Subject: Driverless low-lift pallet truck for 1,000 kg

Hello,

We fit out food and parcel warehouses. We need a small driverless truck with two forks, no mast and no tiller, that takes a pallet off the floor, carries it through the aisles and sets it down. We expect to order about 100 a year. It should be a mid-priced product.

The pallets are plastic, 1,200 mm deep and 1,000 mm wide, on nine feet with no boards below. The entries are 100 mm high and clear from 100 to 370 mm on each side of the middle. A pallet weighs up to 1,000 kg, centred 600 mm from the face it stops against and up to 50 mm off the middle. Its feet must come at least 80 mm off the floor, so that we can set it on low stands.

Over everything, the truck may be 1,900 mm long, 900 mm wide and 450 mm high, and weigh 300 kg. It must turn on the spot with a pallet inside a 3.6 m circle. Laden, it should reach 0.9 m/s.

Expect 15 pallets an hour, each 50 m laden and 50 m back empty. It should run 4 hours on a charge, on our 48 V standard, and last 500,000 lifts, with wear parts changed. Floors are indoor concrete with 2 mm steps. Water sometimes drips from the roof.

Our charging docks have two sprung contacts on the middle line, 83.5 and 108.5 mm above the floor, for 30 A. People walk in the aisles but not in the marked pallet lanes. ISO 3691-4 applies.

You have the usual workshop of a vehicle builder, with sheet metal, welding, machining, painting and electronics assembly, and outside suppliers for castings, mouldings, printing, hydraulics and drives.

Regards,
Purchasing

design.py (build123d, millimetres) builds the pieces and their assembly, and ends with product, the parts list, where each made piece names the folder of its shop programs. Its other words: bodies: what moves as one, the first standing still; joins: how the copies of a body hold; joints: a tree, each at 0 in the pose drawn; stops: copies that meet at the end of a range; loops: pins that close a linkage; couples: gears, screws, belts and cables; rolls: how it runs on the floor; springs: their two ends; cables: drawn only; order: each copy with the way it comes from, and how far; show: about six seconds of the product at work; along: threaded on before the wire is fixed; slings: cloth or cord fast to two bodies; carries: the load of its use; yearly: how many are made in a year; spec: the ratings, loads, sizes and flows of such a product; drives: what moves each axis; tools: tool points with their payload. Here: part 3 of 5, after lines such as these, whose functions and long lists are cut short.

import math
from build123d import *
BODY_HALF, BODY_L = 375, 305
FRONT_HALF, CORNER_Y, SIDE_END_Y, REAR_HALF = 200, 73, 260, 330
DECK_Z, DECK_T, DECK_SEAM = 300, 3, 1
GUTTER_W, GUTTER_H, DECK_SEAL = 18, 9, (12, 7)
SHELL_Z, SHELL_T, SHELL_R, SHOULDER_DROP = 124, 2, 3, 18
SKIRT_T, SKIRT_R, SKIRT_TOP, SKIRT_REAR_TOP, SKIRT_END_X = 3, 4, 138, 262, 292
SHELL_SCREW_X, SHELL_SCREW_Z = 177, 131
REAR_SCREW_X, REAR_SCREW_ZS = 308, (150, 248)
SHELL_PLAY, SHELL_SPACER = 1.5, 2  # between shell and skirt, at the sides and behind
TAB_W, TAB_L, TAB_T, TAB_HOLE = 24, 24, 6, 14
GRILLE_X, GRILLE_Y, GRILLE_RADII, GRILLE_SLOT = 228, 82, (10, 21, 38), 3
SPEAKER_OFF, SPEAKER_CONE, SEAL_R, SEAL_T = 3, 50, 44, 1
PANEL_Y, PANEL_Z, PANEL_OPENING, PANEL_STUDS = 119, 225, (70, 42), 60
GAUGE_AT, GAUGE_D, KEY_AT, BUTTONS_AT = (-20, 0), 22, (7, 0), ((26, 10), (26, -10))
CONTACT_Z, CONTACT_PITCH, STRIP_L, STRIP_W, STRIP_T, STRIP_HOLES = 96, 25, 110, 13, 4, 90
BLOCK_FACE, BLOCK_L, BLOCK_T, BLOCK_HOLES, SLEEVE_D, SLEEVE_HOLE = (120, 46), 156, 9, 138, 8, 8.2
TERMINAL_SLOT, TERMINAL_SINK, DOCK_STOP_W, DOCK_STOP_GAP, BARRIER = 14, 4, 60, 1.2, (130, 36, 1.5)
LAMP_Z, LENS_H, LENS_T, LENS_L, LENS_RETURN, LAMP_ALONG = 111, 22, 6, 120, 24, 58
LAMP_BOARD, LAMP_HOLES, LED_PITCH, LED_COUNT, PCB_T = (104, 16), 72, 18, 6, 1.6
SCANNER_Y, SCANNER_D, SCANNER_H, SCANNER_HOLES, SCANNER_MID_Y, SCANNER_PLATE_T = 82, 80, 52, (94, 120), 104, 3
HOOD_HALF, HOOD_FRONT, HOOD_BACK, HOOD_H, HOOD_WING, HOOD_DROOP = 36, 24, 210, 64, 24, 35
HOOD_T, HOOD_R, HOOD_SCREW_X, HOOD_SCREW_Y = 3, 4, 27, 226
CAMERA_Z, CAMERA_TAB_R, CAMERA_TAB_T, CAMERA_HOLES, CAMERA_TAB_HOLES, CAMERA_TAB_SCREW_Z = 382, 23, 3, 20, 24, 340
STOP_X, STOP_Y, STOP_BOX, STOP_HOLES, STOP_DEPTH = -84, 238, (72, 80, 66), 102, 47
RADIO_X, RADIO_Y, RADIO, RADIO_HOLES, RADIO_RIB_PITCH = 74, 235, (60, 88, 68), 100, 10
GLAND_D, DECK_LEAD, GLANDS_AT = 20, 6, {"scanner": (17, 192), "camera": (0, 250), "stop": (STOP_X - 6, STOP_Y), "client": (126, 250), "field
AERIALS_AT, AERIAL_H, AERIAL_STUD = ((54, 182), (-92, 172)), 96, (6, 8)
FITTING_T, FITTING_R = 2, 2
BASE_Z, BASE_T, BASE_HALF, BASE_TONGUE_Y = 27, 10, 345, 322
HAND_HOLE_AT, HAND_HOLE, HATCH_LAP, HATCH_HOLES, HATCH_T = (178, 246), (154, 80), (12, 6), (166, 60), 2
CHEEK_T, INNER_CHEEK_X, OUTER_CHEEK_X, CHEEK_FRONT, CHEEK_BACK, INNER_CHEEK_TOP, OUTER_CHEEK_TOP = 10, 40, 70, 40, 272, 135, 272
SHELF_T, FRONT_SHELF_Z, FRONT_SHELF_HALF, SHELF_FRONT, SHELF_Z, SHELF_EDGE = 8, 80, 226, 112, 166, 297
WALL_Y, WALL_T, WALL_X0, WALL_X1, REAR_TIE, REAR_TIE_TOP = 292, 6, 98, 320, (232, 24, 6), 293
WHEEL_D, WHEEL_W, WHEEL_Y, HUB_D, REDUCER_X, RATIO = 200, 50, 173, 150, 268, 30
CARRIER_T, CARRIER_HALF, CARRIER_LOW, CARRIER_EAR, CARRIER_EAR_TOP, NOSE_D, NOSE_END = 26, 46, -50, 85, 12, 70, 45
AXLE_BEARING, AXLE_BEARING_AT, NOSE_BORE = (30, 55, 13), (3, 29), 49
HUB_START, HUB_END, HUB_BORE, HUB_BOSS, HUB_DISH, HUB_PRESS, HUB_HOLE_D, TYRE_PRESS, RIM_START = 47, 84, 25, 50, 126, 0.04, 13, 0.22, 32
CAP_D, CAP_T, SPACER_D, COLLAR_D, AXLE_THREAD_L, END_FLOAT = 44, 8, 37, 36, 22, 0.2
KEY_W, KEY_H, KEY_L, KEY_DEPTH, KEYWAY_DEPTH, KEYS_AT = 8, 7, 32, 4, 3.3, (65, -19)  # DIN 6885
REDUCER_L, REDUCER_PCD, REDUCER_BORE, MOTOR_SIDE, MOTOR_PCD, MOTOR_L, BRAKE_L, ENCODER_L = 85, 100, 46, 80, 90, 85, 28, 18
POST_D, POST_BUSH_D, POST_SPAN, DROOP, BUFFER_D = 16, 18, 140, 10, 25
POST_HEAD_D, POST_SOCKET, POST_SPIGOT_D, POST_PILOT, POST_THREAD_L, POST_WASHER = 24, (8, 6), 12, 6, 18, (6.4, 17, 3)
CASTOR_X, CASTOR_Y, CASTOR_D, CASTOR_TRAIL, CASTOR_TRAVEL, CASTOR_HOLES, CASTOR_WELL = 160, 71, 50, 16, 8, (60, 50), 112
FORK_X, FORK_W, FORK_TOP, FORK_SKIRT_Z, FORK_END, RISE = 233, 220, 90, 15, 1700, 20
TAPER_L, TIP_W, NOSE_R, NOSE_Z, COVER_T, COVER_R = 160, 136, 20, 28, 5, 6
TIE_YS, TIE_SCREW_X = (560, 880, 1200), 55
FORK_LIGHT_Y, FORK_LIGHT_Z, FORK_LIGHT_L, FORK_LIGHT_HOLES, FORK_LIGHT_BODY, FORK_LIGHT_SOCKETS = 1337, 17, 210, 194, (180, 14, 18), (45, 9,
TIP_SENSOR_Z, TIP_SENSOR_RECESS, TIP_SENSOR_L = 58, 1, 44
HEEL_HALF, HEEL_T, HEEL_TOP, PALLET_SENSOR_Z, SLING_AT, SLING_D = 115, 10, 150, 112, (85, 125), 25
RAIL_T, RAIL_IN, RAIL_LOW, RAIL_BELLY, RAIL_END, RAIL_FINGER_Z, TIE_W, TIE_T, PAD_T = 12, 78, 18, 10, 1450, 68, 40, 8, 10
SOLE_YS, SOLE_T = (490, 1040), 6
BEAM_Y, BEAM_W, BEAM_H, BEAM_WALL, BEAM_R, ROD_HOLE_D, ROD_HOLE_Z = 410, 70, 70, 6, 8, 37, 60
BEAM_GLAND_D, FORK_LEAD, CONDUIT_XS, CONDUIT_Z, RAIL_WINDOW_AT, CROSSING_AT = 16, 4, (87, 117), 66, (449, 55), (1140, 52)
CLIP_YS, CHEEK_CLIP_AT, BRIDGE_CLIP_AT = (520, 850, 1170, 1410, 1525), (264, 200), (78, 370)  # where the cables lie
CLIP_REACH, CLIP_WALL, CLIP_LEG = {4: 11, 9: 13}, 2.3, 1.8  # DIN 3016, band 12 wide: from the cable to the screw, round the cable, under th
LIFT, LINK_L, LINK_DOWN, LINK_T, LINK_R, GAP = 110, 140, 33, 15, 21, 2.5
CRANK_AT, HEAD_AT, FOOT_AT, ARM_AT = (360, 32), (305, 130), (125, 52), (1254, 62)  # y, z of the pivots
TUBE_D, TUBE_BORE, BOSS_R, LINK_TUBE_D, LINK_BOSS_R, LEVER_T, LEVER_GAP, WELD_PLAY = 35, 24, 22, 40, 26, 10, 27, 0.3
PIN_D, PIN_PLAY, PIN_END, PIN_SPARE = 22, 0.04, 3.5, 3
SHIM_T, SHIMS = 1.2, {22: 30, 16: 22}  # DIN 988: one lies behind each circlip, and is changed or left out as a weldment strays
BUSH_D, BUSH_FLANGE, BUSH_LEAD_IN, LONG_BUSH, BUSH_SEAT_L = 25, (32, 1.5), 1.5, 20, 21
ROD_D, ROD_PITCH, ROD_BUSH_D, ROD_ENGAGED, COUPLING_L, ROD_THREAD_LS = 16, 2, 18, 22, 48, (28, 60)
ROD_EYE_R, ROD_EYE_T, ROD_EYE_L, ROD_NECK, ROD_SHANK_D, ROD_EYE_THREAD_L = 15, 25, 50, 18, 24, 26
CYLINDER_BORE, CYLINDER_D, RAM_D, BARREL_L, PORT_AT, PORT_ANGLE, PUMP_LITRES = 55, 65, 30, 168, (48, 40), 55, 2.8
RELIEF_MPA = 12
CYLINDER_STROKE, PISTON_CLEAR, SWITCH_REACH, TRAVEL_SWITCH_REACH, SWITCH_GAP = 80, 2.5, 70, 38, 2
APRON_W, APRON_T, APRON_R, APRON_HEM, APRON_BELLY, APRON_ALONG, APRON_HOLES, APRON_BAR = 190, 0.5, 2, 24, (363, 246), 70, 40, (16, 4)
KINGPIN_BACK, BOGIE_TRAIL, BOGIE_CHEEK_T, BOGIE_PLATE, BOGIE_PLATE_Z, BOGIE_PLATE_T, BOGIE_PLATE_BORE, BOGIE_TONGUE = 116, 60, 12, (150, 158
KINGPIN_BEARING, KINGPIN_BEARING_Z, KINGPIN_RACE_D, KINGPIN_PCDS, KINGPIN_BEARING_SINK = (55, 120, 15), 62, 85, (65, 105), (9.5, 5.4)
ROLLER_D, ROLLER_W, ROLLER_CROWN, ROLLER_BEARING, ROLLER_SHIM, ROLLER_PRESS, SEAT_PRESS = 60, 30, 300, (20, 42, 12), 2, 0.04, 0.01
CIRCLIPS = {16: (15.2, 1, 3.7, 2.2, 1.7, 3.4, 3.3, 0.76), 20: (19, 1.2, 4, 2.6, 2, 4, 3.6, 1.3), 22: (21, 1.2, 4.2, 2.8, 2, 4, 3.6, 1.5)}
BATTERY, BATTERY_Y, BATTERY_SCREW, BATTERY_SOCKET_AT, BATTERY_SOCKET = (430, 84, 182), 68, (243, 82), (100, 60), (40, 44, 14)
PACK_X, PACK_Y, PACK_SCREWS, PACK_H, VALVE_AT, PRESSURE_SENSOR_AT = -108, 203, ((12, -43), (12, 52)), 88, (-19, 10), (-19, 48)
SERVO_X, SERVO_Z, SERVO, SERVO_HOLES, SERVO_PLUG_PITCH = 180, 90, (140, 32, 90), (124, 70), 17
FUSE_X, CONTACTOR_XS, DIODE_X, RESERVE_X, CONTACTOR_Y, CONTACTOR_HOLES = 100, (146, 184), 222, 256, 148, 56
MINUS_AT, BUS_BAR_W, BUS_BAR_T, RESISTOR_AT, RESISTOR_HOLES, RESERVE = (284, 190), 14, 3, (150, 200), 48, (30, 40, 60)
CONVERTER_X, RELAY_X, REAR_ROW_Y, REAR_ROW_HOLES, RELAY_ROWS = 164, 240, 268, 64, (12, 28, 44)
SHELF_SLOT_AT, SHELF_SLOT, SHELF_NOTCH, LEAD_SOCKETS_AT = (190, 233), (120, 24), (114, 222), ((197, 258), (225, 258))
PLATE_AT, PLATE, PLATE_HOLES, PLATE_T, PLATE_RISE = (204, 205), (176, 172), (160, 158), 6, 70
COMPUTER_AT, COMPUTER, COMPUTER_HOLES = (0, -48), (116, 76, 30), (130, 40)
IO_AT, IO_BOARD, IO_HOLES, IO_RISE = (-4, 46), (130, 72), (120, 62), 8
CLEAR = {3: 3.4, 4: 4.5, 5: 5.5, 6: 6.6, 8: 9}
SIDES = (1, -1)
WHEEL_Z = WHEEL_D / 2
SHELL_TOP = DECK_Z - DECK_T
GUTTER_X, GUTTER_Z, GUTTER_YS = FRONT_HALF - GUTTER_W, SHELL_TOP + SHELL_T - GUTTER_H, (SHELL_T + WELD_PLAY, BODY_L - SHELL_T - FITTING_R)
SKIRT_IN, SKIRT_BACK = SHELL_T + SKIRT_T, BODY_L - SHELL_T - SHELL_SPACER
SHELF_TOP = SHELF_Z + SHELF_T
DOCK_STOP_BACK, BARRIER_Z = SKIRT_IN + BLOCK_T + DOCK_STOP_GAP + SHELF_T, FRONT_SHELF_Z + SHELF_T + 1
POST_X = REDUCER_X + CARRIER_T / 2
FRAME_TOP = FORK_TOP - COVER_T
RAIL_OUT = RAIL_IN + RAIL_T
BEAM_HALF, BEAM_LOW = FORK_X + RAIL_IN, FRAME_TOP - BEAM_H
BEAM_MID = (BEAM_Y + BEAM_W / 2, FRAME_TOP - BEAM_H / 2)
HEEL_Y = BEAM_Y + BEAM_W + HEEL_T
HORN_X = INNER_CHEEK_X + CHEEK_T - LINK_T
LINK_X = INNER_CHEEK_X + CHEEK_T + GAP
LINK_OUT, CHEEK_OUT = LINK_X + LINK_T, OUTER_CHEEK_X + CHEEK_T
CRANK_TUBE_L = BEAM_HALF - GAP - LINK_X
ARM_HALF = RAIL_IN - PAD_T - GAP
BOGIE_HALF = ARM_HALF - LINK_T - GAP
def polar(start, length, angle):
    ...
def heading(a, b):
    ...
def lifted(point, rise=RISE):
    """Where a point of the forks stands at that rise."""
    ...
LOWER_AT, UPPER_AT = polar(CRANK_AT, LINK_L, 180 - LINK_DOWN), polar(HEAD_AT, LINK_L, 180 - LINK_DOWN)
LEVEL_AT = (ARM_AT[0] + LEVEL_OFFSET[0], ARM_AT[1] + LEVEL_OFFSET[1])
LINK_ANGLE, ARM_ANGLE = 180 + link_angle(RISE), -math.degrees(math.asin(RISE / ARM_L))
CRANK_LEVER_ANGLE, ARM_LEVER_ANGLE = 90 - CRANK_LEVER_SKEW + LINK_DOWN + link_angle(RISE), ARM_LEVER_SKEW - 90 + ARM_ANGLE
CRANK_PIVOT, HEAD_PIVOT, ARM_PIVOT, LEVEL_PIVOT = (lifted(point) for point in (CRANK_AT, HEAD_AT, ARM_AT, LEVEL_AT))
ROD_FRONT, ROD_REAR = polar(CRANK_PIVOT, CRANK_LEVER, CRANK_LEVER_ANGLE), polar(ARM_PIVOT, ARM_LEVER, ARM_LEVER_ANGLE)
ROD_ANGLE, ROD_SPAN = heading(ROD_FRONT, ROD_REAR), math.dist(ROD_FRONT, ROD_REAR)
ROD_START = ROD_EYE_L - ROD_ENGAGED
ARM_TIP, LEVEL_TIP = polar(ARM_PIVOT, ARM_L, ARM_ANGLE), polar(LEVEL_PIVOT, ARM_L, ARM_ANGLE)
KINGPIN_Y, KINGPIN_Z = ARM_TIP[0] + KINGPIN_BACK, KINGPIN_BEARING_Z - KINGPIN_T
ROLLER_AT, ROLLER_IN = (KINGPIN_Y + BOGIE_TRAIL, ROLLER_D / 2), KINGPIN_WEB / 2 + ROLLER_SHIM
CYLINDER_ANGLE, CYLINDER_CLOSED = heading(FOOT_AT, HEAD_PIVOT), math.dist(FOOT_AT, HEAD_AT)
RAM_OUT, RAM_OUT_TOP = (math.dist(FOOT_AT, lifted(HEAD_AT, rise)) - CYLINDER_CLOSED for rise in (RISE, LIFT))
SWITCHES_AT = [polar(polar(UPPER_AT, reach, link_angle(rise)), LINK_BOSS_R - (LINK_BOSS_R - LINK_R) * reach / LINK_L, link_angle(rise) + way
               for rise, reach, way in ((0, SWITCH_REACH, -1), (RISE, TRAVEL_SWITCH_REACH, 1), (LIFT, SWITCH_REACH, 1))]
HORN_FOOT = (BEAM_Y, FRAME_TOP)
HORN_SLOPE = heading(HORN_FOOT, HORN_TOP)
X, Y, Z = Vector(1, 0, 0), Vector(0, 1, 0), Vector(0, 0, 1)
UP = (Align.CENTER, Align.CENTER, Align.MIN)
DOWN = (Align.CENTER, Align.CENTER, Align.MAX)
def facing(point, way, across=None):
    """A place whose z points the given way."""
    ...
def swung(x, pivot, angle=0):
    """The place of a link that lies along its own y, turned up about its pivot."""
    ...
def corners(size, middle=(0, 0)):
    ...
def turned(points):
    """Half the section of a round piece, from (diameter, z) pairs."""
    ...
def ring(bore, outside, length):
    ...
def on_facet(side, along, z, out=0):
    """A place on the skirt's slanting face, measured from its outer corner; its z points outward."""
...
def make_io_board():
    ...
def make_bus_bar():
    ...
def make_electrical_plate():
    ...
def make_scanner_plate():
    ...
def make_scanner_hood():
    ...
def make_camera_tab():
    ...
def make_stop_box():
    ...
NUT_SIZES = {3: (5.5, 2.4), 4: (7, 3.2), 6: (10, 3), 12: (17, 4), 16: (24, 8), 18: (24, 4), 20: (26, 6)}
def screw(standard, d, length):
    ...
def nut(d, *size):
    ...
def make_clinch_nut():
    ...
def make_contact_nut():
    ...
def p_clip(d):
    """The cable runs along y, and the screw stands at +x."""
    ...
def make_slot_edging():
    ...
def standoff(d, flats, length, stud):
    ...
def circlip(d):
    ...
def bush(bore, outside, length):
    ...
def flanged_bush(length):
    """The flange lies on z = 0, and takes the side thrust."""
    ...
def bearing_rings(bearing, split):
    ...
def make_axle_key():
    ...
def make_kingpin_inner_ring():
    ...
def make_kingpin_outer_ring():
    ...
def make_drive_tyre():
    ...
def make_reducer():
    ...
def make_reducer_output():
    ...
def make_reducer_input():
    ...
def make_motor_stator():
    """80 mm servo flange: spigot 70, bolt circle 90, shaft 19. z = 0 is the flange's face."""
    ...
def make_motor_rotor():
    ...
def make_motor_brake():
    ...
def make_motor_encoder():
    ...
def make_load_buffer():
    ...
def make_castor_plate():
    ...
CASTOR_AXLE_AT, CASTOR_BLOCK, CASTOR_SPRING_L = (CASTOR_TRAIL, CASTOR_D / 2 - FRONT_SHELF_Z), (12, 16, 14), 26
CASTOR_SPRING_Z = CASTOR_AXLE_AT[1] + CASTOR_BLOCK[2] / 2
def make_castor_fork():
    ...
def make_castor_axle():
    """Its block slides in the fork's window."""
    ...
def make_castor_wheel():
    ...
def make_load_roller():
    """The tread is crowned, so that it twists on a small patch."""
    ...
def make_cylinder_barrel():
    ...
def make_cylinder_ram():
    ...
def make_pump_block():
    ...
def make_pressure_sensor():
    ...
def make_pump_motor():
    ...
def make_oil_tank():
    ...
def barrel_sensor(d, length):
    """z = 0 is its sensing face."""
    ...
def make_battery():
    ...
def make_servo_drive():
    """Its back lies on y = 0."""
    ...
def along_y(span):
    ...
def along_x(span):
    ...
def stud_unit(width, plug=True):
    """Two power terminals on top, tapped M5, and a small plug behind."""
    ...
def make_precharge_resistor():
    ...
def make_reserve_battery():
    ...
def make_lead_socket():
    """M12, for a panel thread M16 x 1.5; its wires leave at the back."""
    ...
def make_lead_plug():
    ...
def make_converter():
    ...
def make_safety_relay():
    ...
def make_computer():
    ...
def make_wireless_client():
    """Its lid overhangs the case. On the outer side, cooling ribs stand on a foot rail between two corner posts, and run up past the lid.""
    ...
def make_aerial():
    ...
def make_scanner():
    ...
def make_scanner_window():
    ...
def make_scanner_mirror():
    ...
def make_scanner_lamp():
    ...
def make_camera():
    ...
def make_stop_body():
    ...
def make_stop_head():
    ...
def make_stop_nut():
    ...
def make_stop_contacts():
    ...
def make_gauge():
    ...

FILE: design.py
def panel_switch(d, depth, key_bow):
    with BuildPart() as switch:
        Cylinder(d / 2 + 1.5, 3, align=UP)
        Cylinder(d / 2, depth, align=DOWN)
        if key_bow:
            Box(7, 2, 12, align=UP)
            with Locations((0, 0, 20)):
                Cylinder(10, 3, rotation=(90, 0, 0))
        else:
            Cylinder(d / 2 - 1.5, 4.5, align=UP)
    return switch.part


def make_speaker():
    """The rim lies on z = 0."""
    with BuildPart() as speaker:
        revolve(turned([(57, 0), (SPEAKER_CONE, 0), (16, -6), (0, -5), (0, -17), (29, -17), (29, -9), (45, -9), (57, -2)]), Axis.Z)
    return speaker.part


def split_gland(d, lead):
    """Its two halves close round a lead that has its plug on."""
    bore, flats, height = d - 8, d + 4, d + 5
    with BuildPart() as body:
        revolve(turned([(bore, -10), (d, -10), (d, 0), (d - 1, 5.5), (d + 2, 5.5), (flats, 7), (flats, height - 6), (d - 3, height),
                        (lead + 0.2, height), (lead + 0.2, height - 7), (bore, height - 7)]), Axis.Z)
        with BuildSketch():
            RegularPolygon(flats / 2, 6, major_radius=False)
            Circle(bore / 2, mode=Mode.SUBTRACT)
        extrude(amount=3.5)
    return body.part


def make_fork_light():
    """Three M8 sockets stand on its upper side, under the fork's cover."""
    pitch, out, height = FORK_LIGHT_SOCKETS
    with BuildPart() as light:
        Box(FORK_LIGHT_L, FORK_LIGHT_BODY[1], 6, align=UP)
        Box(*FORK_LIGHT_BODY, align=UP)
        with Locations(*[facing((k * pitch, FORK_LIGHT_BODY[1] / 2, out), Y) for k in (-1, 0, 1)]):
            Cylinder(8 / 2, height, align=UP)
        with Locations(*along_x(FORK_LIGHT_HOLES)):
            Hole(CLEAR[4] / 2)
    return light.part


# Places

FORK_XS = [s * FORK_X for s in SIDES]
FORKS = Pos(0, *lifted((0, 0)))
KINGPINS = [Pos(x, KINGPIN_Y, 0) for x in FORK_XS]
DRIVES = [facing((s * REDUCER_X, WHEEL_Y, WHEEL_Z), X * s, Y * s) for s in SIDES]
MOTORS = [facing((s * (REDUCER_X - REDUCER_L), WHEEL_Y, WHEEL_Z), X * s) for s in SIDES]
POST_WASHERS = [facing((s * x, y, BASE_Z - BASE_T), -Z) for s in SIDES for x, y in POSTS_AT]
CASTORS = [Pos(s * CASTOR_X, CASTOR_Y, FRONT_SHELF_Z) for s in SIDES]
CYLINDER = swung(0, FOOT_AT, CYLINDER_ANGLE)
PACK = Pos(PACK_X, PACK_Y, SHELF_TOP)
PLATE_PLACE = Pos(*PLATE_AT, SHELF_TOP + PLATE_RISE)
PANEL = facing((BODY_HALF - SHELL_T, PANEL_Y, PANEL_Z), X)
CONTACTS = facing((0, SKIRT_IN, CONTACT_Z), -Y)
LAMPS = [on_facet(s, LAMP_ALONG, LAMP_Z) for s in SIDES]
SCANNER = Pos(0, SCANNER_Y, DECK_Z + SCANNER_PLATE_T)
CAMERA_TAB = facing((0, HOOD_BACK, CAMERA_Z), Y, -X)
STOP = Pos(STOP_X, STOP_Y, DECK_Z + STOP_BOX[2])
GLANDS = [facing((x, y, SHELL_TOP), -Z) if lead == "stop" else Pos(x, y, DECK_Z) for lead, (x, y) in GLANDS_AT.items()]  # the stop box's gland hangs below the deck
GRILLES = [shoulder_plane(s).location * Rot(0, 0, 90 - s * 90) * Pos(GRILLE_X - FRONT_HALF, s * GRILLE_Y, 0) for s in SIDES]
LEAD_SOCKETS = [facing((OUTER_CHEEK_X, *at), -X) for at in LEAD_SOCKETS_AT]
HORN_WEB = FORKS * swung(0, HORN_FOOT, HORN_SLOPE)
APRON_CLAMP = HORN_WEB * facing((0, APRON_ALONG, -APRON_T), -Z)
CHEEK_CLIP = facing((CHEEK_OUT, *CHEEK_CLIP_AT), X, -Y)
RAIL_CLIPS = [FORKS * facing((s * (FORK_X + RAIL_OUT), y, CONDUIT_Z), X * s, Z) for s in SIDES for y in CLIP_YS] + [FORKS * Pos(*BRIDGE_CLIP_AT, FORK_TOP)]
ROD_ENDS = [swung(x, at, ROD_ANGLE + turn) for x in FORK_XS for at, turn in ((ROD_FRONT, 0), (ROD_REAR, 180))]
ROLLERS = [facing((x + s * ROLLER_IN, *ROLLER_AT), X * s) for x in FORK_XS for s in SIDES]
ROLLER_BEARINGS = [roller * Pos(0, 0, z) for roller in ROLLERS for z in (0, ROLLER_W - ROLLER_BEARING[2])]
FORK_LIGHTS = [FORKS * facing((x + s * RAIL_OUT, FORK_LIGHT_Y, FORK_LIGHT_Z), X * s, Y * s) for x in FORK_XS for s in SIDES]

SWITCHES = [facing((LINK_OUT + SWITCH_GAP, *at), X) for at in SWITCHES_AT]
TIP_SENSORS = [FORKS * facing((x, FORK_END - TIP_SENSOR_RECESS, TIP_SENSOR_Z), -Y) for x in FORK_XS]
PALLET_SENSOR = FORKS * facing((0, HEEL_Y - TIP_SENSOR_RECESS, PALLET_SENSOR_Z), -Y)
CHEEKS_MID = (INNER_CHEEK_X + CHEEK_OUT) / 2


def pair(x, t, middle=0):
    """Where two plates of thickness t begin, that stand x to each side of the middle."""
    return middle + x, middle - x - t


# Each pin: its piece, the x of its middle, its y and z, and the body that holds it
PINS = {"foot": ("Foot pin", 0, FOOT_AT, "chassis"), "upper": ("Upper pin", 0, UPPER_AT, "chassis"), "head": ("Head pin", 0, HEAD_PIVOT, "forks")}
for hand, s in zip(("right", "left"), SIDES):
    PINS |= {f"{hand} lower": ("Link pin", s * CHEEKS_MID, LOWER_AT, "chassis"),
             f"{hand} crank": ("Crank pin", s * (HORN_X + BEAM_HALF + RAIL_T) / 2, CRANK_PIVOT, "forks"),
             f"{hand} arm": ("Arm pin", s * FORK_X, ARM_PIVOT, "forks"),
             f"{hand} level 1": ("Link pin", s * FORK_X + (RAIL_OUT + ARM_HALF - LINK_T) / 2, LEVEL_PIVOT, "forks"),
             f"{hand} level 2": ("Link pin", s * FORK_X - (RAIL_OUT + ARM_HALF - LINK_T) / 2, LEVEL_PIVOT, "forks"),
             f"{hand} arm tip": ("Bogie pin", s * FORK_X, ARM_TIP, f"{hand} bogie frame"),
             f"{hand} level tip": ("Bogie pin", s * FORK_X, LEVEL_TIP, f"{hand} bogie frame"),
             f"{hand} rod front": ("Rod pin", s * FORK_X, ROD_FRONT, f"{hand} crank"),
             f"{hand} rod rear": ("Rod pin", s * FORK_X, ROD_REAR, f"{hand} roller arm"),
             f"{hand} axle": ("Roller axle", s * FORK_X, ROLLER_AT, f"{hand} bogie")}


def pin_places(piece):
    return [facing((x, *at), X) for kind, x, at, _ in PINS.values() if kind == piece]


def clip_places(d, inward=0):
    return [facing((x + s * (PIN_SIZES[kind][1] / 2 - inward), *at), X * s) for kind, x, at, _ in PINS.values() if PIN_SIZES[kind][0] == d for s in SIDES]


def around(place, holes, z=0):
    return [place * Pos(x, y, z) for x, y in holes]


def bolt_circle(d):
    return [polar((0, 0), d / 2, angle) for angle in (45, 135, 225, 315)]


# Each set of screws: standard, diameter, length, and where they sit. Those in tapped metal go in with medium-strength threadlocker.
SCREWS = {
    "Castor screw": ("ISO10642", 6, 16, [p for c in CASTORS for p in around(c, corners(CASTOR_HOLES), SHELF_T)]),
    "Servo screw": ("ISO7380", 4, 12, [facing((x, WALL_Y + WALL_T, z), Y) for s in SIDES for x, z in corners(SERVO_HOLES, (s * SERVO_X, SERVO_Z))]),
    "Reducer screw": ("ISO4762", 6, 30, [p for d in DRIVES for p in around(d, bolt_circle(REDUCER_PCD), CARRIER_T - CARRIER_SINK)]),
    "Motor screw": ("ISO4762", 5, 20, [p * Rot(180, 0, 0) for m in MOTORS for p in around(m, bolt_circle(MOTOR_PCD), -8)]),
    "Axle screw": ("ISO10642", 8, 25, [d * Pos(0, 0, HUB_END + CAP_T) for d in DRIVES]),
    "Post screw": ("ISO7380", 6, 20, [washer * Pos(0, 0, POST_WASHER[2]) for washer in POST_WASHERS]),
    "Pump screw": ("ISO4762", 6, 14, around(PACK, PACK_SCREWS, 6)),
    "Switchgear screw": ("ISO4762", 4, 12, around(Pos(), SWITCHGEAR_HOLES, SHELF_TOP + 4)),
    "Bus bar screw": ("ISO7380", 5, 10, [Pos(x, *BUS_AT) * Pos(0, 0, BUS_BAR_T) for x in BUS_XS]),
    "Plate screw": ("ISO4762", 4, 10, around(PLATE_PLACE, corners(PLATE_HOLES), PLATE_T)),
    "Computer screw": ("ISO4762", 4, 10, around(PLATE_PLACE, corners(COMPUTER_HOLES, COMPUTER_AT), PLATE_T + 4)),
    "Board screw": ("ISO4762", 3, 6, around(PLATE_PLACE, corners(IO_HOLES, IO_AT), PLATE_T + IO_RISE + PCB_T)),
    "Battery screw": ("ISO4762", 8, 12, [Pos(s * BATTERY_SCREW[0], BATTERY_SCREW[1], SHELF_TOP + 4) for s in SIDES]),
    "Fork light screw": ("ISO7380", 4, 12, [p for light in FORK_LIGHTS for p in around(light, along_x(FORK_LIGHT_HOLES), 6)]),
    "Fork cover screw": ("ISO10642", 5, 12, [FORKS * Pos(x + s * TIE_SCREW_X, y, FORK_TOP) for x in FORK_XS for y in TIE_YS for s in SIDES]),
    "Kingpin screw": ("ISO4762", 5, 20, [k * facing((x, y, KINGPIN_Z), -Z) for k in KINGPINS for x, y in INNER_RING_HOLES]),
    "Kingpin bearing screw": ("ISO4762", 5, 16, [k * facing((x, y, KINGPIN_BEARING_Z + KINGPIN_BEARING_SINK[1]), -Z) for k in KINGPINS for x, y in OUTER_RING_HOLES]),
    "Hatch screw": ("ISO7380", 4, 10, [facing((x, y, BASE_Z - BASE_T - HATCH_T), -Z) for x, y in HATCH_SCREWS_AT]),
    "Skirt screw": ("ISO7380", 5, 16, around(Pos(), SKIRT_TAB_HOLES, BASE_Z + TAB_T)),
    "Skirt rear screw": ("ISO7380", 5, 10, [facing((s * REAR_SCREW_X, SKIRT_BACK, REAR_SCREW_ZS[0]), Y) for s in SIDES]),
    "Block screw": ("ISO7380", 4, 12, around(CONTACTS, along_x(BLOCK_HOLES), SKIRT_T)),
    "Contact screw": ("ISO10642", 4, 20, around(CONTACTS, corners((STRIP_HOLES, CONTACT_PITCH)), SKIRT_T + STRIP_T)),
    "Lens screw": ("ISO7380", 3, 10, [p for lamp in LAMPS for p in around(lamp, along_x(LAMP_HOLES), LENS_T)]),
    "Shell screw": ("ISO7380", 4, 8, [facing((s * SHELL_SCREW_X, 0, SHELL_SCREW_Z), -Y) for s in SIDES]),
    "Shell rear screw": ("ISO7380", 5, 14, [facing((s * REAR_SCREW_X, BODY_L, REAR_SCREW_ZS[1]), Y) for s in SIDES]),
    "Deck screw": ("ISO7380", 5, 10, around(Pos(), DECK_TAB_HOLES, DECK_Z)),
    "Scanner screw": ("ISO7380", 4, 14, around(Pos(), SCANNER_SCREWS_AT, DECK_Z + SCANNER_PLATE_T + 5)),
    "Fitting screw": ("ISO7380", 4, 8, around(Pos(), HOOD_SCREWS_AT, DECK_Z + HOOD_T) + around(Pos(), STOP_SCREWS_AT, DECK_Z + FITTING_T)),
    "Client screw": ("ISO7380", 4, 10, around(Pos(), RADIO_SCREWS_AT, DECK_Z + 4)),
    "Camera tab screw": ("ISO7380", 3, 6, [facing((x, HOOD_BACK + CAMERA_TAB_T, CAMERA_TAB_SCREW_Z), Y) for x, _ in along_x(CAMERA_TAB_HOLES)]),
    "Rail clip screw": ("ISO7380", 5, 8, [clip * Pos(CLIP_REACH[4], 0, CLIP_LEG) for clip in RAIL_CLIPS]),
    "Cheek clip screw": ("ISO7380", 5, 8, [CHEEK_CLIP * Pos(CLIP_REACH[9], 0, CLIP_LEG)]),
    "Apron screw": ("ISO7380", 5, 12, around(APRON_CLAMP, along_x(APRON_HOLES), APRON_BAR[1])),
    "Camera screw": ("ISO7380", 3, 8, [facing((x, HOOD_BACK, CAMERA_Z), -Y) for x, _ in along_x(CAMERA_HOLES)]),
}


def at(shape, places):
    return [place * shape for place in places]


def screws(name):
    *size, places = SCREWS[name]
    return at(screw(*size), places)


if __name__ == "__main__":
    axle_inner, axle_outer = bearing_rings(AXLE_BEARING, 39)
    roller_inner, roller_outer = bearing_rings(ROLLER_BEARING, 27)
    axle_bearings = [d * Pos(0, 0, z) for d in DRIVES for z in AXLE_BEARING_AT]
    kingpin_bearings = [k * Pos(0, 0, KINGPIN_BEARING_Z) for k in KINGPINS]
    links = pair(LINK_X, LINK_T)
    arms = [x for middle in FORK_XS for x in pair(BOGIE_HALF + GAP, LINK_T, middle)]
    levers = [x for middle in FORK_XS for x in pair(LEVER_GAP / 2, LEVER_T, middle)]
    crank_tubes = [facing((s * LINK_X, *CRANK_PIVOT), X * s, (0, *polar((0, 0), 1, CRANK_LEVER_ANGLE))) for s in SIDES]
    arm_tubes = [facing((x - ARM_HALF, *ARM_PIVOT), X) for x in FORK_XS]
    link_tube = facing((-LINK_OUT, *UPPER_AT), X)
    tube_ends = [end for tubes, length in ((crank_tubes, CRANK_TUBE_L), (arm_tubes, 2 * ARM_HALF), ([link_tube], 2 * LINK_OUT))
                 for tube in tubes for end in (tube * facing((0, 0, 0), -Z), tube * Pos(0, 0, length))]
    # Each eye's flange faces the plate that it runs against
    eyes = [facing((s * x, *y_z), X * s * out) for s in SIDES for x, y_z, out in ((LINK_OUT, LOWER_AT, 1), (LINK_X, HEAD_PIVOT, -1))] + [
        facing((middle + s * x, *y_z), X * s * out) for middle in FORK_XS for s in SIDES
        for x, y_z, out in ((ARM_HALF - LINK_T, ARM_TIP, -1), (ARM_HALF, LEVEL_PIVOT, 1), (ARM_HALF - LINK_T, LEVEL_TIP, -1))]
    to_coupling = (0, (ROD_SPAN - COUPLING_L) / 2, 0)
    posts = [(s * x, y) for s in SIDES for x, y in POSTS_AT]
    terminals = around(CONTACTS, corners((STRIP_HOLES, CONTACT_PITCH)), TERMINAL_SINK - BLOCK_T)
    assembly = Compound(children=[
        Pos(0, 0, BASE_Z) * make_base_plate(),  # Base plate-1
        *at(make_inner_cheek(), [Pos(x, 0, 0) for x in pair(INNER_CHEEK_X, CHEEK_T)]),  # Inner cheek
        *at(make_outer_cheek(), [Pos(x, 0, 0) for x in pair(OUTER_CHEEK_X, CHEEK_T)]),  # Outer cheek
        Pos(0, 0, FRONT_SHELF_Z) * make_front_shelf(),  # Front shelf-1
        Pos(0, DOCK_STOP_BACK, 0) * make_dock_stop(),  # Dock stop-1
        facing((0, DOCK_STOP_BACK, BARRIER_Z), -Y) * make_terminal_barrier(),  # Terminal barrier-1
        *at(make_shelf_stay(), [Pos(x, 0, 0) for x in pair(FRONT_SHELF_HALF, SHELF_T)]),  # Shelf stay
        Pos(0, 0, SHELF_Z) * make_switchgear_shelf(),  # Switchgear shelf-1
        Pos(0, 0, SHELF_TOP) * Rot(0, 180, 0) * make_pump_shelf(),  # Pump shelf-1
        *at(make_rear_wall(), [Pos(0, WALL_Y + WALL_T / 2, 0) * Rot(0, 0, turn) for turn in (0, 180)]),  # Rear wall
        Pos(0, WALL_Y, REAR_TIE_TOP) * make_rear_tie(),  # Rear tie-1
        *at(make_tab(), DECK_TABS),  # Tab
        *at(make_skirt_tab(), SKIRT_TABS),  # Skirt tab
        *at(make_floor_hatch(), [Pos(s * HAND_HOLE_AT[0], HAND_HOLE_AT[1], BASE_Z - BASE_T) for s in SIDES]),  # Floor hatch
        *at(make_castor_plate(), CASTORS),  # Castor plate
        *at(make_castor_fork(), CASTORS),  # Castor fork
        *at(make_castor_axle(), [c * Pos(0, *CASTOR_AXLE_AT) for c in CASTORS]),  # Castor axle
        *at(ring(7.2, 10, CASTOR_SPRING_L), [c * Pos(0, CASTOR_TRAIL, CASTOR_SPRING_Z) for c in CASTORS]),  # Castor spring
        *at(make_castor_wheel(), [c * facing((s * 6.3, *CASTOR_AXLE_AT), X * s) for c in CASTORS for s in SIDES]),  # Castor wheel
        *at(make_drive_carrier(), DRIVES),  # Drive carrier
        *at(bush(POST_D, POST_BUSH_D, 20), [Pos(x, y, WHEEL_Z + z) for x, y in posts for z in (CARRIER_LOW, CARRIER_EAR_TOP - 20)]),  # Post bush
        *at(make_guide_post(), [Pos(x, y, BASE_Z - POST_PILOT) for x, y in posts]),  # Guide post
        *at(ring(*POST_WASHER), POST_WASHERS),  # Post washer
        *at(make_suspension_spring(), [Pos(x, y, WHEEL_Z + CARRIER_EAR_TOP) for x, y in posts]),  # Suspension spring
        *at(ring(POST_D - 0.5, 24, WHEEL_Z + CARRIER_LOW - DROOP - BASE_Z), [Pos(x, y, BASE_Z) for x, y in posts]),  # Rebound stop
        *at(make_load_buffer(), [Pos(s * POST_X, WHEEL_Y, WHEEL_Z + CARRIER_HALF) for s in SIDES]),  # Load buffer
        *at(axle_inner, axle_bearings),  # Axle bearing inner ring
        *at(axle_outer, axle_bearings),  # Axle bearing outer ring
        *at(make_bearing_spacer(), [d * Pos(0, 0, AXLE_BEARING_AT[1] - SPACER_L) for d in DRIVES]),  # Bearing spacer
        *at(make_hub_spacer(), [d * Pos(0, 0, CARRIER_SEAT) for d in DRIVES]),  # Hub spacer
        *at(make_drive_axle(), DRIVES),  # Drive axle
        *at(make_axle_key(), [drive * facing((d / 2 - KEY_DEPTH, 0, z), X, Z) for drive in DRIVES for d, z in KEY_SEATS]),  # Axle key
        *at(make_wheel_hub(), DRIVES),  # Wheel hub
        *at(make_drive_tyre(), [d * Pos(0, 0, RIM_START) for d in DRIVES]),  # Drive tyre
        *at(make_axle_cap(), [d * Pos(0, 0, HUB_END) for d in DRIVES]),  # Axle cap
        *at(make_reducer(), DRIVES),  # Reducer
        *at(make_reducer_output(), DRIVES),  # Reducer output
        *at(make_reducer_input(), [m * Pos(0, 0, REDUCER_L) for m in MOTORS]),  # Reducer input
        *at(make_motor_stator(), MOTORS),  # Motor stator
        *at(make_motor_rotor(), MOTORS),  # Motor rotor
        *at(make_motor_brake(), [m * Pos(0, 0, -MOTOR_L) for m in MOTORS]),  # Motor brake
        *at(make_motor_encoder(), [m * Pos(0, 0, -MOTOR_L - BRAKE_L) for m in MOTORS]),  # Motor encoder
        FORKS * Pos(0, *BEAM_MID) * make_heel_beam(),  # Heel beam-1
        FORKS * Pos(0, HEEL_Y, 0) * make_heel_plate(),  # Heel plate-1
        *at(make_horn(), [FORKS * Pos(x, 0, 0) for x in pair(HORN_X, LINK_T)]),  # Horn
        HORN_WEB * make_horn_web(),  # Horn web-1
        make_apron(),  # Apron-1
        APRON_CLAMP * make_apron_bar(),  # Apron bar-1
        FORKS * Pos(0, 0, FRAME_TOP) * make_bridge_plate(),  # Bridge plate-1
        *at(make_outer_rail(), [FORKS * Pos(x, 0, 0) for x in pair(BEAM_HALF, RAIL_T)]),  # Outer rail
        *at(make_inner_rail(), [FORKS * Pos(x, 0, 0) for x in pair(FORK_X - RAIL_OUT, RAIL_T)]),  # Inner rail
        *at(make_pivot_pad(), [swung(x, ARM_PIVOT, heading(ARM_AT, LEVEL_AT)) for middle in FORK_XS for x in pair(RAIL_IN - PAD_T, PAD_T, middle)]),  # Pivot pad
        *at(make_fork_tie(), [FORKS * Pos(x, y, FRAME_TOP) for x in FORK_XS for y in TIE_YS]),  # Fork tie
        *at(make_fork_sole(), [FORKS * Pos(x, SOLE_YS[0], RAIL_LOW) for x in FORK_XS]),  # Fork sole
        FORKS * Pos(FORK_X, 0, FRAME_TOP) * make_right_fork_cover(),  # Right fork cover-1
        FORKS * Pos(-FORK_X, 0, FRAME_TOP) * make_left_fork_cover(),  # Left fork cover-1
        *at(make_nose_band(), [FORKS * Pos(x, 0, FRAME_TOP) for x in FORK_XS]),  # Nose band
        *at(barrel_sensor(18, TIP_SENSOR_L), TIP_SENSORS),  # Tip sensor
        *at(nut(18), [p * Pos(0, 0, COVER_T - TIP_SENSOR_RECESS) for p in TIP_SENSORS]),  # Tip sensor nut
        PALLET_SENSOR * barrel_sensor(18, TIP_SENSOR_L),  # Pallet sensor-1
        PALLET_SENSOR * Pos(0, 0, HEEL_T - TIP_SENSOR_RECESS) * nut(18),  # Pallet sensor nut-1
        *at(make_fork_light(), FORK_LIGHTS),  # Fork light
        *at(p_clip(4), RAIL_CLIPS),  # Rail clip
        CHEEK_CLIP * p_clip(9),  # Cheek clip-1
        Pos(*SHELF_SLOT_AT, SHELF_Z) * make_slot_edging(),  # Slot edging-1
        CYLINDER * make_cylinder_barrel(),  # Cylinder barrel-1
        CYLINDER * Pos(0, RAM_OUT, 0) * make_cylinder_ram(),  # Cylinder ram-1
        link_tube * make_link_tube(),  # Link tube-1
        *at(make_upper_link(), [swung(x, HEAD_PIVOT, LINK_ANGLE) for x in links]),  # Upper link
        *at(make_crank_tube(), crank_tubes),  # Crank tube
        *at(make_crank_arm(), [swung(x, CRANK_PIVOT, LINK_ANGLE) for x in links]),  # Crank arm
        *at(make_crank_lever(), [swung(x, CRANK_PIVOT, CRANK_LEVER_ANGLE) for x in levers]),  # Crank lever
        *at(make_pull_rod(), [end * facing((0, ROD_START, 0), Y) for end in ROD_ENDS]),  # Pull rod
        *at(make_rod_eye(), [end * facing((0, 0, 0), Y) for end in ROD_ENDS]),  # Rod eye
        *at(bush(ROD_D, ROD_BUSH_D, ROD_EYE_T), [end * facing((-ROD_EYE_T / 2, 0, 0), X) for end in ROD_ENDS]),  # Rod bush
        *at(nut(ROD_D), [end * facing(to_coupling, -Y) for end in ROD_ENDS]),  # Rod lock nut
        *at(nut(ROD_D, NUT_SIZES[ROD_D][0], COUPLING_L), [end * facing(to_coupling, Y) for end in ROD_ENDS[::2]]),  # Rod coupling
        *at(make_arm_tube(), arm_tubes),  # Arm tube
        *at(make_roller_arm(), [swung(x, ARM_PIVOT, ARM_ANGLE) for x in arms]),  # Roller arm
        *at(make_arm_lever(), [swung(x, ARM_PIVOT, ARM_LEVER_ANGLE) for x in levers]),  # Arm lever
        *at(make_levelling_link(), [swung(x, LEVEL_PIVOT, ARM_ANGLE) for x in arms]),  # Levelling link
        *at(flanged_bush(LINK_T), eyes),  # Eye bush
        *at(flanged_bush(LONG_BUSH), tube_ends),  # Tube bush
        *at(make_bogie_cheek(), [k * Pos(x, 0, 0) for k in KINGPINS for x in pair(BOGIE_HALF - BOGIE_CHEEK_T, BOGIE_CHEEK_T)]),  # Bogie cheek
        *at(make_bogie_plate(), [k * Pos(0, 0, BOGIE_PLATE_Z) for k in KINGPINS]),  # Bogie plate
        *at(make_kingpin(), [k * Pos(0, 0, KINGPIN_Z) for k in KINGPINS]),  # Kingpin
        *at(make_kingpin_web(), KINGPINS),  # Kingpin web
        *at(make_kingpin_inner_ring(), kingpin_bearings),  # Kingpin bearing inner ring
        *at(make_kingpin_outer_ring(), kingpin_bearings),  # Kingpin bearing outer ring
        *at(make_load_roller(), ROLLERS),  # Load roller
        *at(roller_inner, ROLLER_BEARINGS),  # Roller bearing inner ring
        *at(roller_outer, ROLLER_BEARINGS),  # Roller bearing outer ring
        *at(ring(ROLLER_BEARING[0], 28, ROLLER_SHIM), [roller * Pos(0, 0, -ROLLER_SHIM) for roller in ROLLERS]),  # Roller shim
        *at(make_foot_pin(), pin_places("Foot pin")),  # Foot pin
        *at(make_upper_pin(), pin_places("Upper pin")),  # Upper pin
        *at(make_head_pin(), pin_places("Head pin")),  # Head pin
        *at(make_link_pin(), pin_places("Link pin")),  # Link pin
        *at(make_crank_pin(), pin_places("Crank pin")),  # Crank pin
        *at(make_arm_pin(), pin_places("Arm pin")),  # Arm pin
        *at(make_bogie_pin(), pin_places("Bogie pin")),  # Bogie pin
        *at(make_rod_pin(), pin_places("Rod pin")),  # Rod pin
        *at(make_roller_axle(), pin_places("Roller axle")),  # Roller axle
        *at(ring(PIN_D, SHIMS[PIN_D], SHIM_T), clip_places(PIN_D, SHIM_T)),  # Shim 22
        *at(ring(ROD_D, SHIMS[ROD_D], SHIM_T), clip_places(ROD_D, SHIM_T)),  # Shim 16
        *at(circlip(22), clip_places(22)),  # Circlip 22
        *at(circlip(20), clip_places(20)),  # Circlip 20
        *at(circlip(16), clip_places(16)),  # Circlip 16

        PACK * make_pump_block(),  # Pump block-1
        PACK * make_pump_motor(),  # Pump motor-1
        PACK * make_oil_tank(),  # Oil tank-1
        PACK * Pos(*PRESSURE_SENSOR_AT, PACK_H) * make_pressure_sensor(),  # Pressure sensor-1
        *at(barrel_sensor(12, 24), SWITCHES),  # Lift switch
        *at(nut(12), [facing((CHEEK_OUT, *y_z), X) for y_z in SWITCHES_AT]),  # Lift switch nut
        *at(make_lead_socket(), LEAD_SOCKETS),  # Lead socket
        *at(make_lead_plug(), LEAD_SOCKETS),  # Lead plug
        Pos(0, BATTERY_Y, FRONT_SHELF_Z + SHELF_T) * make_battery(),  # Battery-1
        *at(make_servo_drive(), [Pos(s * SERVO_X, WALL_Y, SERVO_Z) for s in SIDES]),  # Servo drive
        *at(stud_unit(32), [Pos(x, CONTACTOR_Y, SHELF_TOP) for x in CONTACTOR_XS]),  # Contactor
        Pos(FUSE_X, CONTACTOR_Y, SHELF_TOP) * stud_unit(26),  # Main fuse-1
        Pos(DIODE_X, CONTACTOR_Y, SHELF_TOP) * stud_unit(30),  # Charge diode-1
        Pos(RESERVE_X, CONTACTOR_Y, SHELF_TOP) * make_reserve_battery(),  # Reserve battery-1
        Pos(*RESISTOR_AT, SHELF_TOP) * make_precharge_resistor(),  # Precharge resistor-1
        Pos(*MINUS_AT, SHELF_TOP) * stud_unit(22, plug=False),  # Minus block-1
        Pos(0, *BUS_AT) * make_bus_bar(),  # Bus bar-1
        Pos(CONVERTER_X, REAR_ROW_Y, SHELF_TOP) * make_converter(),  # Converter-1
        Pos(RELAY_X, REAR_ROW_Y, SHELF_TOP) * make_safety_relay(),  # Safety relay-1
        *at(standoff(4, 7, PLATE_RISE, 8), around(PLATE_PLACE, corners(PLATE_HOLES), -PLATE_RISE)),  # Plate standoff
        PLATE_PLACE * make_electrical_plate(),  # Electrical plate-1
        PLATE_PLACE * Pos(*COMPUTER_AT, PLATE_T) * make_computer(),  # Computer-1
        *at(standoff(3, 5.5, IO_RISE, 6), around(PLATE_PLACE, corners(IO_HOLES, IO_AT), PLATE_T)),  # Board standoff
        PLATE_PLACE * Pos(*IO_AT, PLATE_T + IO_RISE) * make_io_board(),  # IO board-1
        make_skirt(),  # Skirt-1
        CONTACTS * make_contact_block(),  # Contact block-1
        *at(make_contact_strip(), around(CONTACTS, along_y(CONTACT_PITCH), SKIRT_T)),  # Contact strip
        *at(ring(4.3, SLEEVE_D, BLOCK_T + SKIRT_T - TERMINAL_SINK), terminals),  # Contact sleeve
        *at(ring(4.3, 12, 1), [p * Pos(0, 0, -1) for p in terminals]),  # Contact washer
        *at(make_contact_nut(), [p * facing((0, 0, -1), -Z) for p in terminals]),  # Contact nut
        *at(make_lamp_board(), LAMPS),  # Lamp board
        *at(make_corner_lens(), LAMPS),  # Corner lens
        make_shell_wall(),  # Shell wall-1
        shoulder_plane(1) * make_right_shoulder(),  # Right shoulder-1
        shoulder_plane(-1) * make_left_shoulder(),  # Left shoulder-1
        *at(make_gutter(), [Pos(s * FRONT_HALF, sum(GUTTER_YS) / 2, GUTTER_Z) * Rot(0, 0, 90 - s * 90) for s in SIDES]),  # Gutter
        *at(ring(5.3, 15, SHELL_SPACER), [facing((s * REAR_SCREW_X, SKIRT_BACK, REAR_SCREW_ZS[1]), Y) for s in SIDES]),  # Shell spacer
        *at(make_grille_seal(), GRILLES),  # Grille seal
        *at(make_speaker(), [grille * Pos(SPEAKER_OFF, 0, -SEAL_T) for grille in GRILLES]),  # Speaker
        PANEL * make_side_panel(),  # Side panel-1
        *at(Solid.make_cylinder(3 / 2, 8), [p * Rot(180, 0, 0) for p in around(PANEL, along_y(PANEL_STUDS), SHELL_T)]),  # Panel stud
        *at(nut(3), around(PANEL, along_y(PANEL_STUDS), -FITTING_T - NUT_SIZES[3][1])),  # Panel nut
        PANEL * Pos(*GAUGE_AT) * make_gauge(),  # Battery gauge-1
        PANEL * Pos(*KEY_AT) * panel_switch(16, 26, key_bow=True),  # Key switch-1
        PANEL * Pos(*KEY_AT, -FITTING_T - 3) * ring(16, 20, 3),  # Key switch nut-1
        *at(panel_switch(10, 20, key_bow=False), around(PANEL, BUTTONS_AT)),  # Push button
        *at(ring(10, 14, 2), around(PANEL, BUTTONS_AT, -FITTING_T - 2)),  # Push button nut
        Pos(0, 0, DECK_Z) * make_deck(),  # Deck-1
        *at(make_deck_seal(), [Pos(s * (GUTTER_X + 1 + DECK_SEAL[0] / 2), sum(GUTTER_YS) / 2, SHELL_TOP) for s in SIDES]),  # Deck seal
        *at(make_clinch_nut(), [facing((x, y, SHELL_TOP), -Z) for x, y in DECK_NUTS_AT] + [facing((s * SHELL_SCREW_X, SKIRT_IN, SHELL_SCREW_Z), Y) for s in SIDES]),  # Clinch nut
        *at(split_gland(GLAND_D, DECK_LEAD), GLANDS),  # Cable gland
        *at(split_gland(BEAM_GLAND_D, FORK_LEAD), [FORKS * facing((x, BEAM_Y, CONDUIT_Z), -Y) for x in CONDUIT_XS]),  # Beam gland
        *at(nut(GLAND_D), [gland * Pos(0, 0, -DECK_T - NUT_SIZES[GLAND_D][1]) for gland in GLANDS]),  # Gland nut
        Pos(0, SCANNER_MID_Y, DECK_Z) * make_scanner_plate(),  # Scanner plate-1
        SCANNER * make_scanner(),  # Scanner-1
        SCANNER * Pos(0, 0, 5) * make_scanner_window(),  # Scanner window-1
        SCANNER * Pos(0, 0, 5) * make_scanner_mirror(),  # Scanner head-1
        SCANNER * facing((SCANNER_D / 2, SCANNER_D / 2 + 12, 12), X) * make_scanner_lamp(),  # Scanner lamp-1
        Pos(0, 0, DECK_Z) * make_scanner_hood(),  # Scanner hood-1
        CAMERA_TAB * make_camera_tab(),  # Camera tab-1
        CAMERA_TAB * Pos(0, 0, CAMERA_TAB_T) * make_camera(),  # Pallet camera-1
        Pos(STOP_X, STOP_Y, DECK_Z) * make_stop_box(),  # Stop box-1
        STOP * make_stop_body(),  # Stop button body-1
        STOP * make_stop_head(),  # Stop button head-1
        STOP * make_stop_nut(),  # Stop button nut-1
        STOP * make_stop_contacts(),  # Stop button contacts-1
        Pos(RADIO_X, RADIO_Y, DECK_Z) * make_wireless_client(),  # Wireless client-1
        *at(make_aerial(), around(Pos(), AERIALS_AT, DECK_Z)),  # Aerial
        *at(nut(AERIAL_STUD[0]), [facing((x, y, SHELL_TOP), -Z) for x, y in AERIALS_AT]),  # Aerial nut
        *screws("Castor screw"),  # Castor screw
        *screws("Servo screw"),  # Servo screw
        *screws("Reducer screw"),  # Reducer screw
        *screws("Motor screw"),  # Motor screw
        *screws("Axle screw"),  # Axle screw
        *screws("Post screw"),  # Post screw
        *screws("Pump screw"),  # Pump screw
        *screws("Switchgear screw"),  # Switchgear screw
        *screws("Bus bar screw"),  # Bus bar screw
        *screws("Plate screw"),  # Plate screw
        *screws("Computer screw"),  # Computer screw
        *screws("Board screw"),  # Board screw
        *screws("Battery screw"),  # Battery screw
        *screws("Fork light screw"),  # Fork light screw
        *screws("Fork cover screw"),  # Fork cover screw
        *screws("Kingpin screw"),  # Kingpin screw
        *screws("Kingpin bearing screw"),  # Kingpin bearing screw
        *screws("Hatch screw"),  # Hatch screw
        *screws("Skirt screw"),  # Skirt screw
        *screws("Skirt rear screw"),  # Skirt rear screw
        *screws("Block screw"),  # Block screw
        *screws("Contact screw"),  # Contact screw
        *screws("Lens screw"),  # Lens screw
        *screws("Shell screw"),  # Shell screw
        *screws("Shell rear screw"),  # Shell rear screw
        *screws("Deck screw"),  # Deck screw
        *screws("Scanner screw"),  # Scanner screw
        *screws("Fitting screw"),  # Fitting screw
        *screws("Client screw"),  # Client screw
        *screws("Camera tab screw"),  # Camera tab screw
        *screws("Rail clip screw"),  # Rail clip screw
        *screws("Cheek clip screw"),  # Cheek clip screw
        *screws("Apron screw"),  # Apron screw
        *screws("Camera screw"),  # Camera screw
    ])


def copies(name, *numbers):
    return [f"{name}-{n}" for n in numbers]


def of_side(k, *names, each=1):
    """The copies of these pieces on side k: 0 is right, 1 is left."""
    return [f"{name}-{k * each + n + 1}" for name in names for n in range(each)]


def every(name, count=None):
    return copies(name, *range(1, (count or len(SCREWS[name][3])) + 1))


def pin_copies(pivot):
    """A pivot's pin, its circlip toward +x and its circlip toward -x."""
    kind = PINS[pivot][0]
    d = PIN_SIZES[kind][0]
    n = [name for name, row in PINS.items() if row[0] == kind].index(pivot)
    m = [name for name, row in PINS.items() if PIN_SIZES[row[0]][0] == d].index(pivot)
    return [f"{kind}-{n + 1}", *copies(f"Circlip {d}", 2 * m + 1, 2 * m + 2)]


def shim_copies(pivot):
    return [clip.replace("Circlip", "Shim") for clip in pin_copies(pivot)[1:] if PIN_SIZES[PINS[pivot][0]][0] in SHIMS]


def made(material, finish, *names):
    return {name: {"folder": name.lower().replace(" ", "_"), "material": material, "finish": finish} for name in names}


def bought(unit, material, finish, grams, *threads):
    return {"bought": unit, "material": material, "finish": finish, "grams": grams} | ({"threads": list(threads)} if threads else {})


def thread(d, pitch, z0, z1, x=0, y=0, male=False):
    return {"male": male, "d": d, "pitch": pitch, "from": [x, y, z0], "to": [x, y, z1]}


S355, S235, DC01, BLACK, WHITE = "structural steel S355", "mild steel S235", "steel DC01", "#1c1c1e paint", "#f1f0ea paint"
MOTOR = "servo motor 48 V 750 W 3000 rpm 2.39 Nm, 80 mm flange, with 24 V 11 W 3 Nm spring brake and PL d sine-cosine encoder, each on its own plug"
REDUCER = "planetary reducer 80 mm, two stages 30:1, 160 Nm peak, keyed hollow output with lip seal"
CYLINDER_UNIT = f"single-acting hydraulic cylinder {CYLINDER_BORE}/{RAM_D} x {CYLINDER_STROKE}, 250 bar, with breather, bushed cross tubes for 22 mm pins and a G1/4 port with burst valve"
PACK_UNIT = f"hydraulic power pack 48 V 800 W, {PUMP_LITRES} l/min, with check valve, {RELIEF_MPA} MPa relief valve, 24 V 12 W lowering valve with hand knob, flow regulator and 0.6 l tank"
CASTOR = "sprung twin-wheel swivel castor, 50 x 20 polyurethane, 80 high, 60 N preload, 8 mm travel, 200 kg"
SCANNER_UNIT = "safety laser scanner PL d, 24 V 8 W, 270 degrees, protective fields to 3 m on two OSSD outputs, four inputs that switch them, 25 m navigation data by Ethernet"
STOP_UNIT = "emergency stop button 22 mm, 40 mm head, twist release, 2 NC"
SWIVEL_BEARING = "sealed and preloaded crossed roller bearing with bolt holes, 55 x 120 x 15, static rating 29.5 kN"
KEY_SWITCH, PUSH_BUTTON = "key switch 16 mm, 24 V 2 A, off, on and a sprung third position", "push button 10 mm, 24 V 1 A"
LIFT_SWITCH, TIP_SENSOR = "flush inductive proximity switch M12 x 1, 24 V, 4 mm", "photoelectric distance sensor M18 x 1, 24 V, 20 to 400 mm as 0 to 10 V, with M8 plug"
PALLET_SENSOR_UNIT = "photoelectric sensor M18 x 1, 24 V, 30 mm with background suppression, with M8 plug"
STUD_THREADS = [thread(5, 0.8, 52, 44, x, y) for x, y in along_y(22)]

PIECES = {
    **made(S355, BLACK, "Base plate", "Inner cheek", "Outer cheek", "Front shelf", "Dock stop", "Shelf stay", "Switchgear shelf", "Pump shelf", "Rear wall", "Rear tie", "Tab", "Skirt tab",
           "Heel beam", "Heel plate", "Horn", "Horn web", "Bridge plate", "Outer rail", "Inner rail", "Pivot pad", "Fork tie", "Fork sole", "Link tube", "Upper link",
           "Crank tube", "Crank arm", "Crank lever", "Pull rod", "Rod eye", "Arm tube", "Roller arm", "Arm lever", "Levelling link",
           "Bogie cheek", "Bogie plate", "Kingpin", "Kingpin web", "Apron bar", "Scanner hood"),
    **made("rubber EPDM", "black rubber", "Grille seal"),
    **made("fabric", "black fabric", "Apron"),
    **made(S235, "#2b2b2e paint", "Right fork cover", "Left fork cover", "Nose band"),
    **made(DC01, BLACK, "Skirt", "Floor hatch", "Side panel", "Scanner plate", "Camera tab", "Stop box"),
    **made(DC01, "#2b2b2e paint", "Deck"),
    **made(DC01, WHITE, "Shell wall", "Right shoulder", "Left shoulder", "Gutter"),
    **made("hardened shaft steel", "ground steel", *PIN_SIZES),
    **made("steel C45", "blackened steel", "Drive axle", "Bearing spacer", "Hub spacer", "Wheel hub", "Axle cap", "Guide post"),
    **made("spring steel", "blackened steel", "Suspension spring"),
    **made("aluminium 6061-T6", "aluminium", "Drive carrier"),
    **made("aluminium 5052-H32", "aluminium", "Electrical plate"),
    **made("acetal (POM)", "black plastic", "Contact block"),
    **made("PC", "black plastic", "Terminal barrier"),
    **made("copper", "#a8906a brass", "Contact strip"),
    **made("copper", "tin-plated copper", "Bus bar"),
    **made("resin", "#3c55ff plastic", "Corner lens"),
    **made("FR4", "green", "Lamp board", "IO board"),
    **{name: {"bought": f"{standard} M{d}x{length}", "finish": "zinc steel" if name in ("Scanner screw", "Contact screw") else "blackened steel"}
       for name, (standard, d, length, _) in SCREWS.items()},
    **{f"Circlip {d}": bought(f"shaft circlip DIN 471 {d} x {t}, groove {groove} x {t + 0.1:.1f}", "spring steel", "blackened spring steel", grams) | {"flexible": True}
       for d, (groove, t, *_, grams) in CIRCLIPS.items()},
    **{f"Roller bearing {part} ring": {"bought": "BEARING 6004"} for part in ("inner", "outer")},
    "Kingpin bearing inner ring": bought(SWIVEL_BEARING, "bearing steel 100Cr6", "ground steel", 369, *[thread(5, 0.8, 0, KINGPIN_BEARING[2], x, y) for x, y in INNER_RING_HOLES]),
    "Kingpin bearing outer ring": bought(SWIVEL_BEARING, "bearing steel 100Cr6", "ground steel", 631),
    **{f"Axle bearing {part} ring": bought("ball bearing 6006-2RS, 30 x 55 x 13", "bearing steel 100Cr6", "ground steel", grams) for part, grams in (("inner", 45), ("outer", 70))},
    **{name: bought(f"wrapped composite bush {size}", "mild steel strip with sintered bronze and PTFE lining", "tin-plated steel", grams)
       for name, size, grams in (("Post bush", "16 x 18 x 20", 8), ("Rod bush", "16 x 18 x 25", 10),
                                 ("Eye bush", "22 x 25 x 16.5 with flange 32 x 1.5", 17), ("Tube bush", "22 x 25 x 21.5 with flange 32 x 1.5", 22))},
    "Rod lock nut": {"bought": "ISO4035 M16"},
    "Rod coupling": bought("coupling nut DIN 6334 M16 x 48, class 10", "steel", "zinc steel", 122, thread(ROD_D, ROD_PITCH, 0, COUPLING_L)),
    "Post washer": bought("hardened clamping washer DIN6340 M6, 17 x 3", "zinc steel", "zinc steel", 4.6),
    "Shell spacer": bought("thick washer DIN 7349 M5, 5.3 x 15 x 2", "zinc steel", "zinc steel", 2.4),
    "Clinch nut": {"bought": "CLINCH M4"},
    "Contact nut": {"bought": "ISO10511 M4"},
    "Contact washer": bought("large washer ISO7093 M4, 12 x 1, brass", "brass", "brass", 1),
    "Contact sleeve": bought("brass round spacer M4 x 8, plain, outside 8", "brass", "brass", 2.4),
    "Rail clip": bought("lined cable clamp DIN 3016, 4 x 12, for M5", "zinc steel", "zinc steel", 4.4),
    "Cheek clip": bought("lined cable clamp DIN 3016, 9 x 12, for M5", "zinc steel", "zinc steel", 6),
    "Slot edging": bought("rubber edge trim, U-section for 8 mm plate, 268 mm long", "rubber", "black rubber", 11),
    "Deck seal": bought("self-adhesive closed-cell EPDM foam strip 12 x 7, cut to length", "foam", "black foam", 4),
    "Panel nut": {"bought": "ISO4032 M3"},
    "Panel stud": {"bought": "STUD M3x8", "finish": WHITE},
    "Axle key": bought("parallel key DIN6885 A 8 x 7 x 32, steel C45", "steel C45", "steel", 13),
    **{f"Shim {d}": bought(f"shim ring DIN 988 {d} x {outside} x {SHIM_T}", "steel", "steel", grams) for (d, outside), grams in zip(SHIMS.items(), (3.1, 1.7))},
    "Roller shim": bought("support ring DIN 988 20 x 28 x 2", "spring steel", "steel", 5),
    "Drive tyre": bought("press-on polyurethane tyre on a steel band, 200 x 50 / 150, 700 kg", "steel", "#8a3a1c plastic", 1700),
    "Load roller": bought("crowned cast nylon load roller 60 x 30, for two 6004 bearings, 450 kg", "PA6", "#d8d2bc plastic", 52),
    "Rebound stop": bought("rubber buffer ring 24 x 15.5 x 13", "rubber", "black rubber", 4),
    "Load buffer": bought("polyurethane rubber buffer 25 x 20, 92 Shore A, 5 kN, with M6 stud", "polyurethane rubber", "#8a3a1c rubber", 18, thread(6, 1, 0, -8, male=True)),
    "Castor plate": bought(CASTOR, "zinc steel", "zinc steel", 380, *[thread(6, 1, 0, -8, x, y) for x, y in corners(CASTOR_HOLES)]),
    "Castor fork": bought(CASTOR, "zinc steel", "zinc steel", 290),
    "Castor axle": bought(CASTOR, "zinc steel", "zinc steel", 50),
    "Castor spring": bought(CASTOR, "spring steel", "zinc steel", 3),
    "Castor wheel": bought(CASTOR, "polyurethane", "#8a3a1c plastic", 120),
    "Reducer": bought(REDUCER, "steel", "grey paint", 2500, *[thread(6, 1, 0, -12, x, y) for x, y in bolt_circle(REDUCER_PCD)],
                      *[thread(5, 0.8, -REDUCER_L, 14 - REDUCER_L, x, y) for x, y in bolt_circle(MOTOR_PCD)]),
    "Reducer output": bought(REDUCER, "steel", "steel", 250),
    "Reducer input": bought(REDUCER, "steel", "steel", 230),
    "Motor stator": bought(MOTOR, "aluminium", "black paint", 1700),
    "Motor rotor": bought(MOTOR, "steel", "steel", 800),
    "Motor brake": bought(MOTOR, "steel", "dark grey paint", 650),
    "Motor encoder": bought(MOTOR, "PA6", "red plastic", 120),
    "Cylinder barrel": bought(CYLINDER_UNIT, "steel", "grey paint", 2600),
    "Cylinder ram": bought(CYLINDER_UNIT, "steel, hard chromed", "chrome", 1500),
    "Pump block": bought(PACK_UNIT, "aluminium", "aluminium", 2300, thread(10, 1, PACK_H, PACK_H - 10, *PRESSURE_SENSOR_AT)),
    "Pressure sensor": bought("pressure sensor 25 MPa, 24 V, 0.5 to 4.5 V, M10 x 1", "stainless steel", "stainless steel", 55, thread(10, 1, 0, -8, male=True)),
    "Pump motor": bought(PACK_UNIT, "steel", "black paint", 3600),
    "Oil tank": bought(PACK_UNIT, "HDPE", "#e6dfc4 plastic", 700),
    "Lift switch": bought(LIFT_SWITCH, "brass", "nickel", 20, thread(12, 1, 0, 24, male=True)),
    "Lift switch nut": bought("lock nut M12 x 1", "brass", "nickel", 4, thread(12, 1, 0, 4)),
    **{name: bought(unit, "PBT", "black plastic", 30, thread(18, 1, 0, TIP_SENSOR_L, male=True)) for name, unit in (("Tip sensor", TIP_SENSOR), ("Pallet sensor", PALLET_SENSOR_UNIT))},
    **dict.fromkeys(("Tip sensor nut", "Pallet sensor nut"), bought("lock nut M18 x 1", "brass", "nickel", 8, thread(18, 1, 0, 4))),
    "Lead socket": bought("panel socket M12, 8 poles, with thread M16 x 1.5", "brass", "nickel", 22, thread(16, 1.5, 0, -CHEEK_T, male=True), thread(12, 1, 4, 14, male=True)),
    "Lead plug": bought("straight plug M12, 8 poles", "PA6", "black plastic", 18, thread(12, 1, 5, 14)),
    "Fork light": bought("potted blue LED strip light 24 V 2 W, 210 mm, with four cores looped through three M8 sockets", "PC", "#3c55ff plastic", 55),
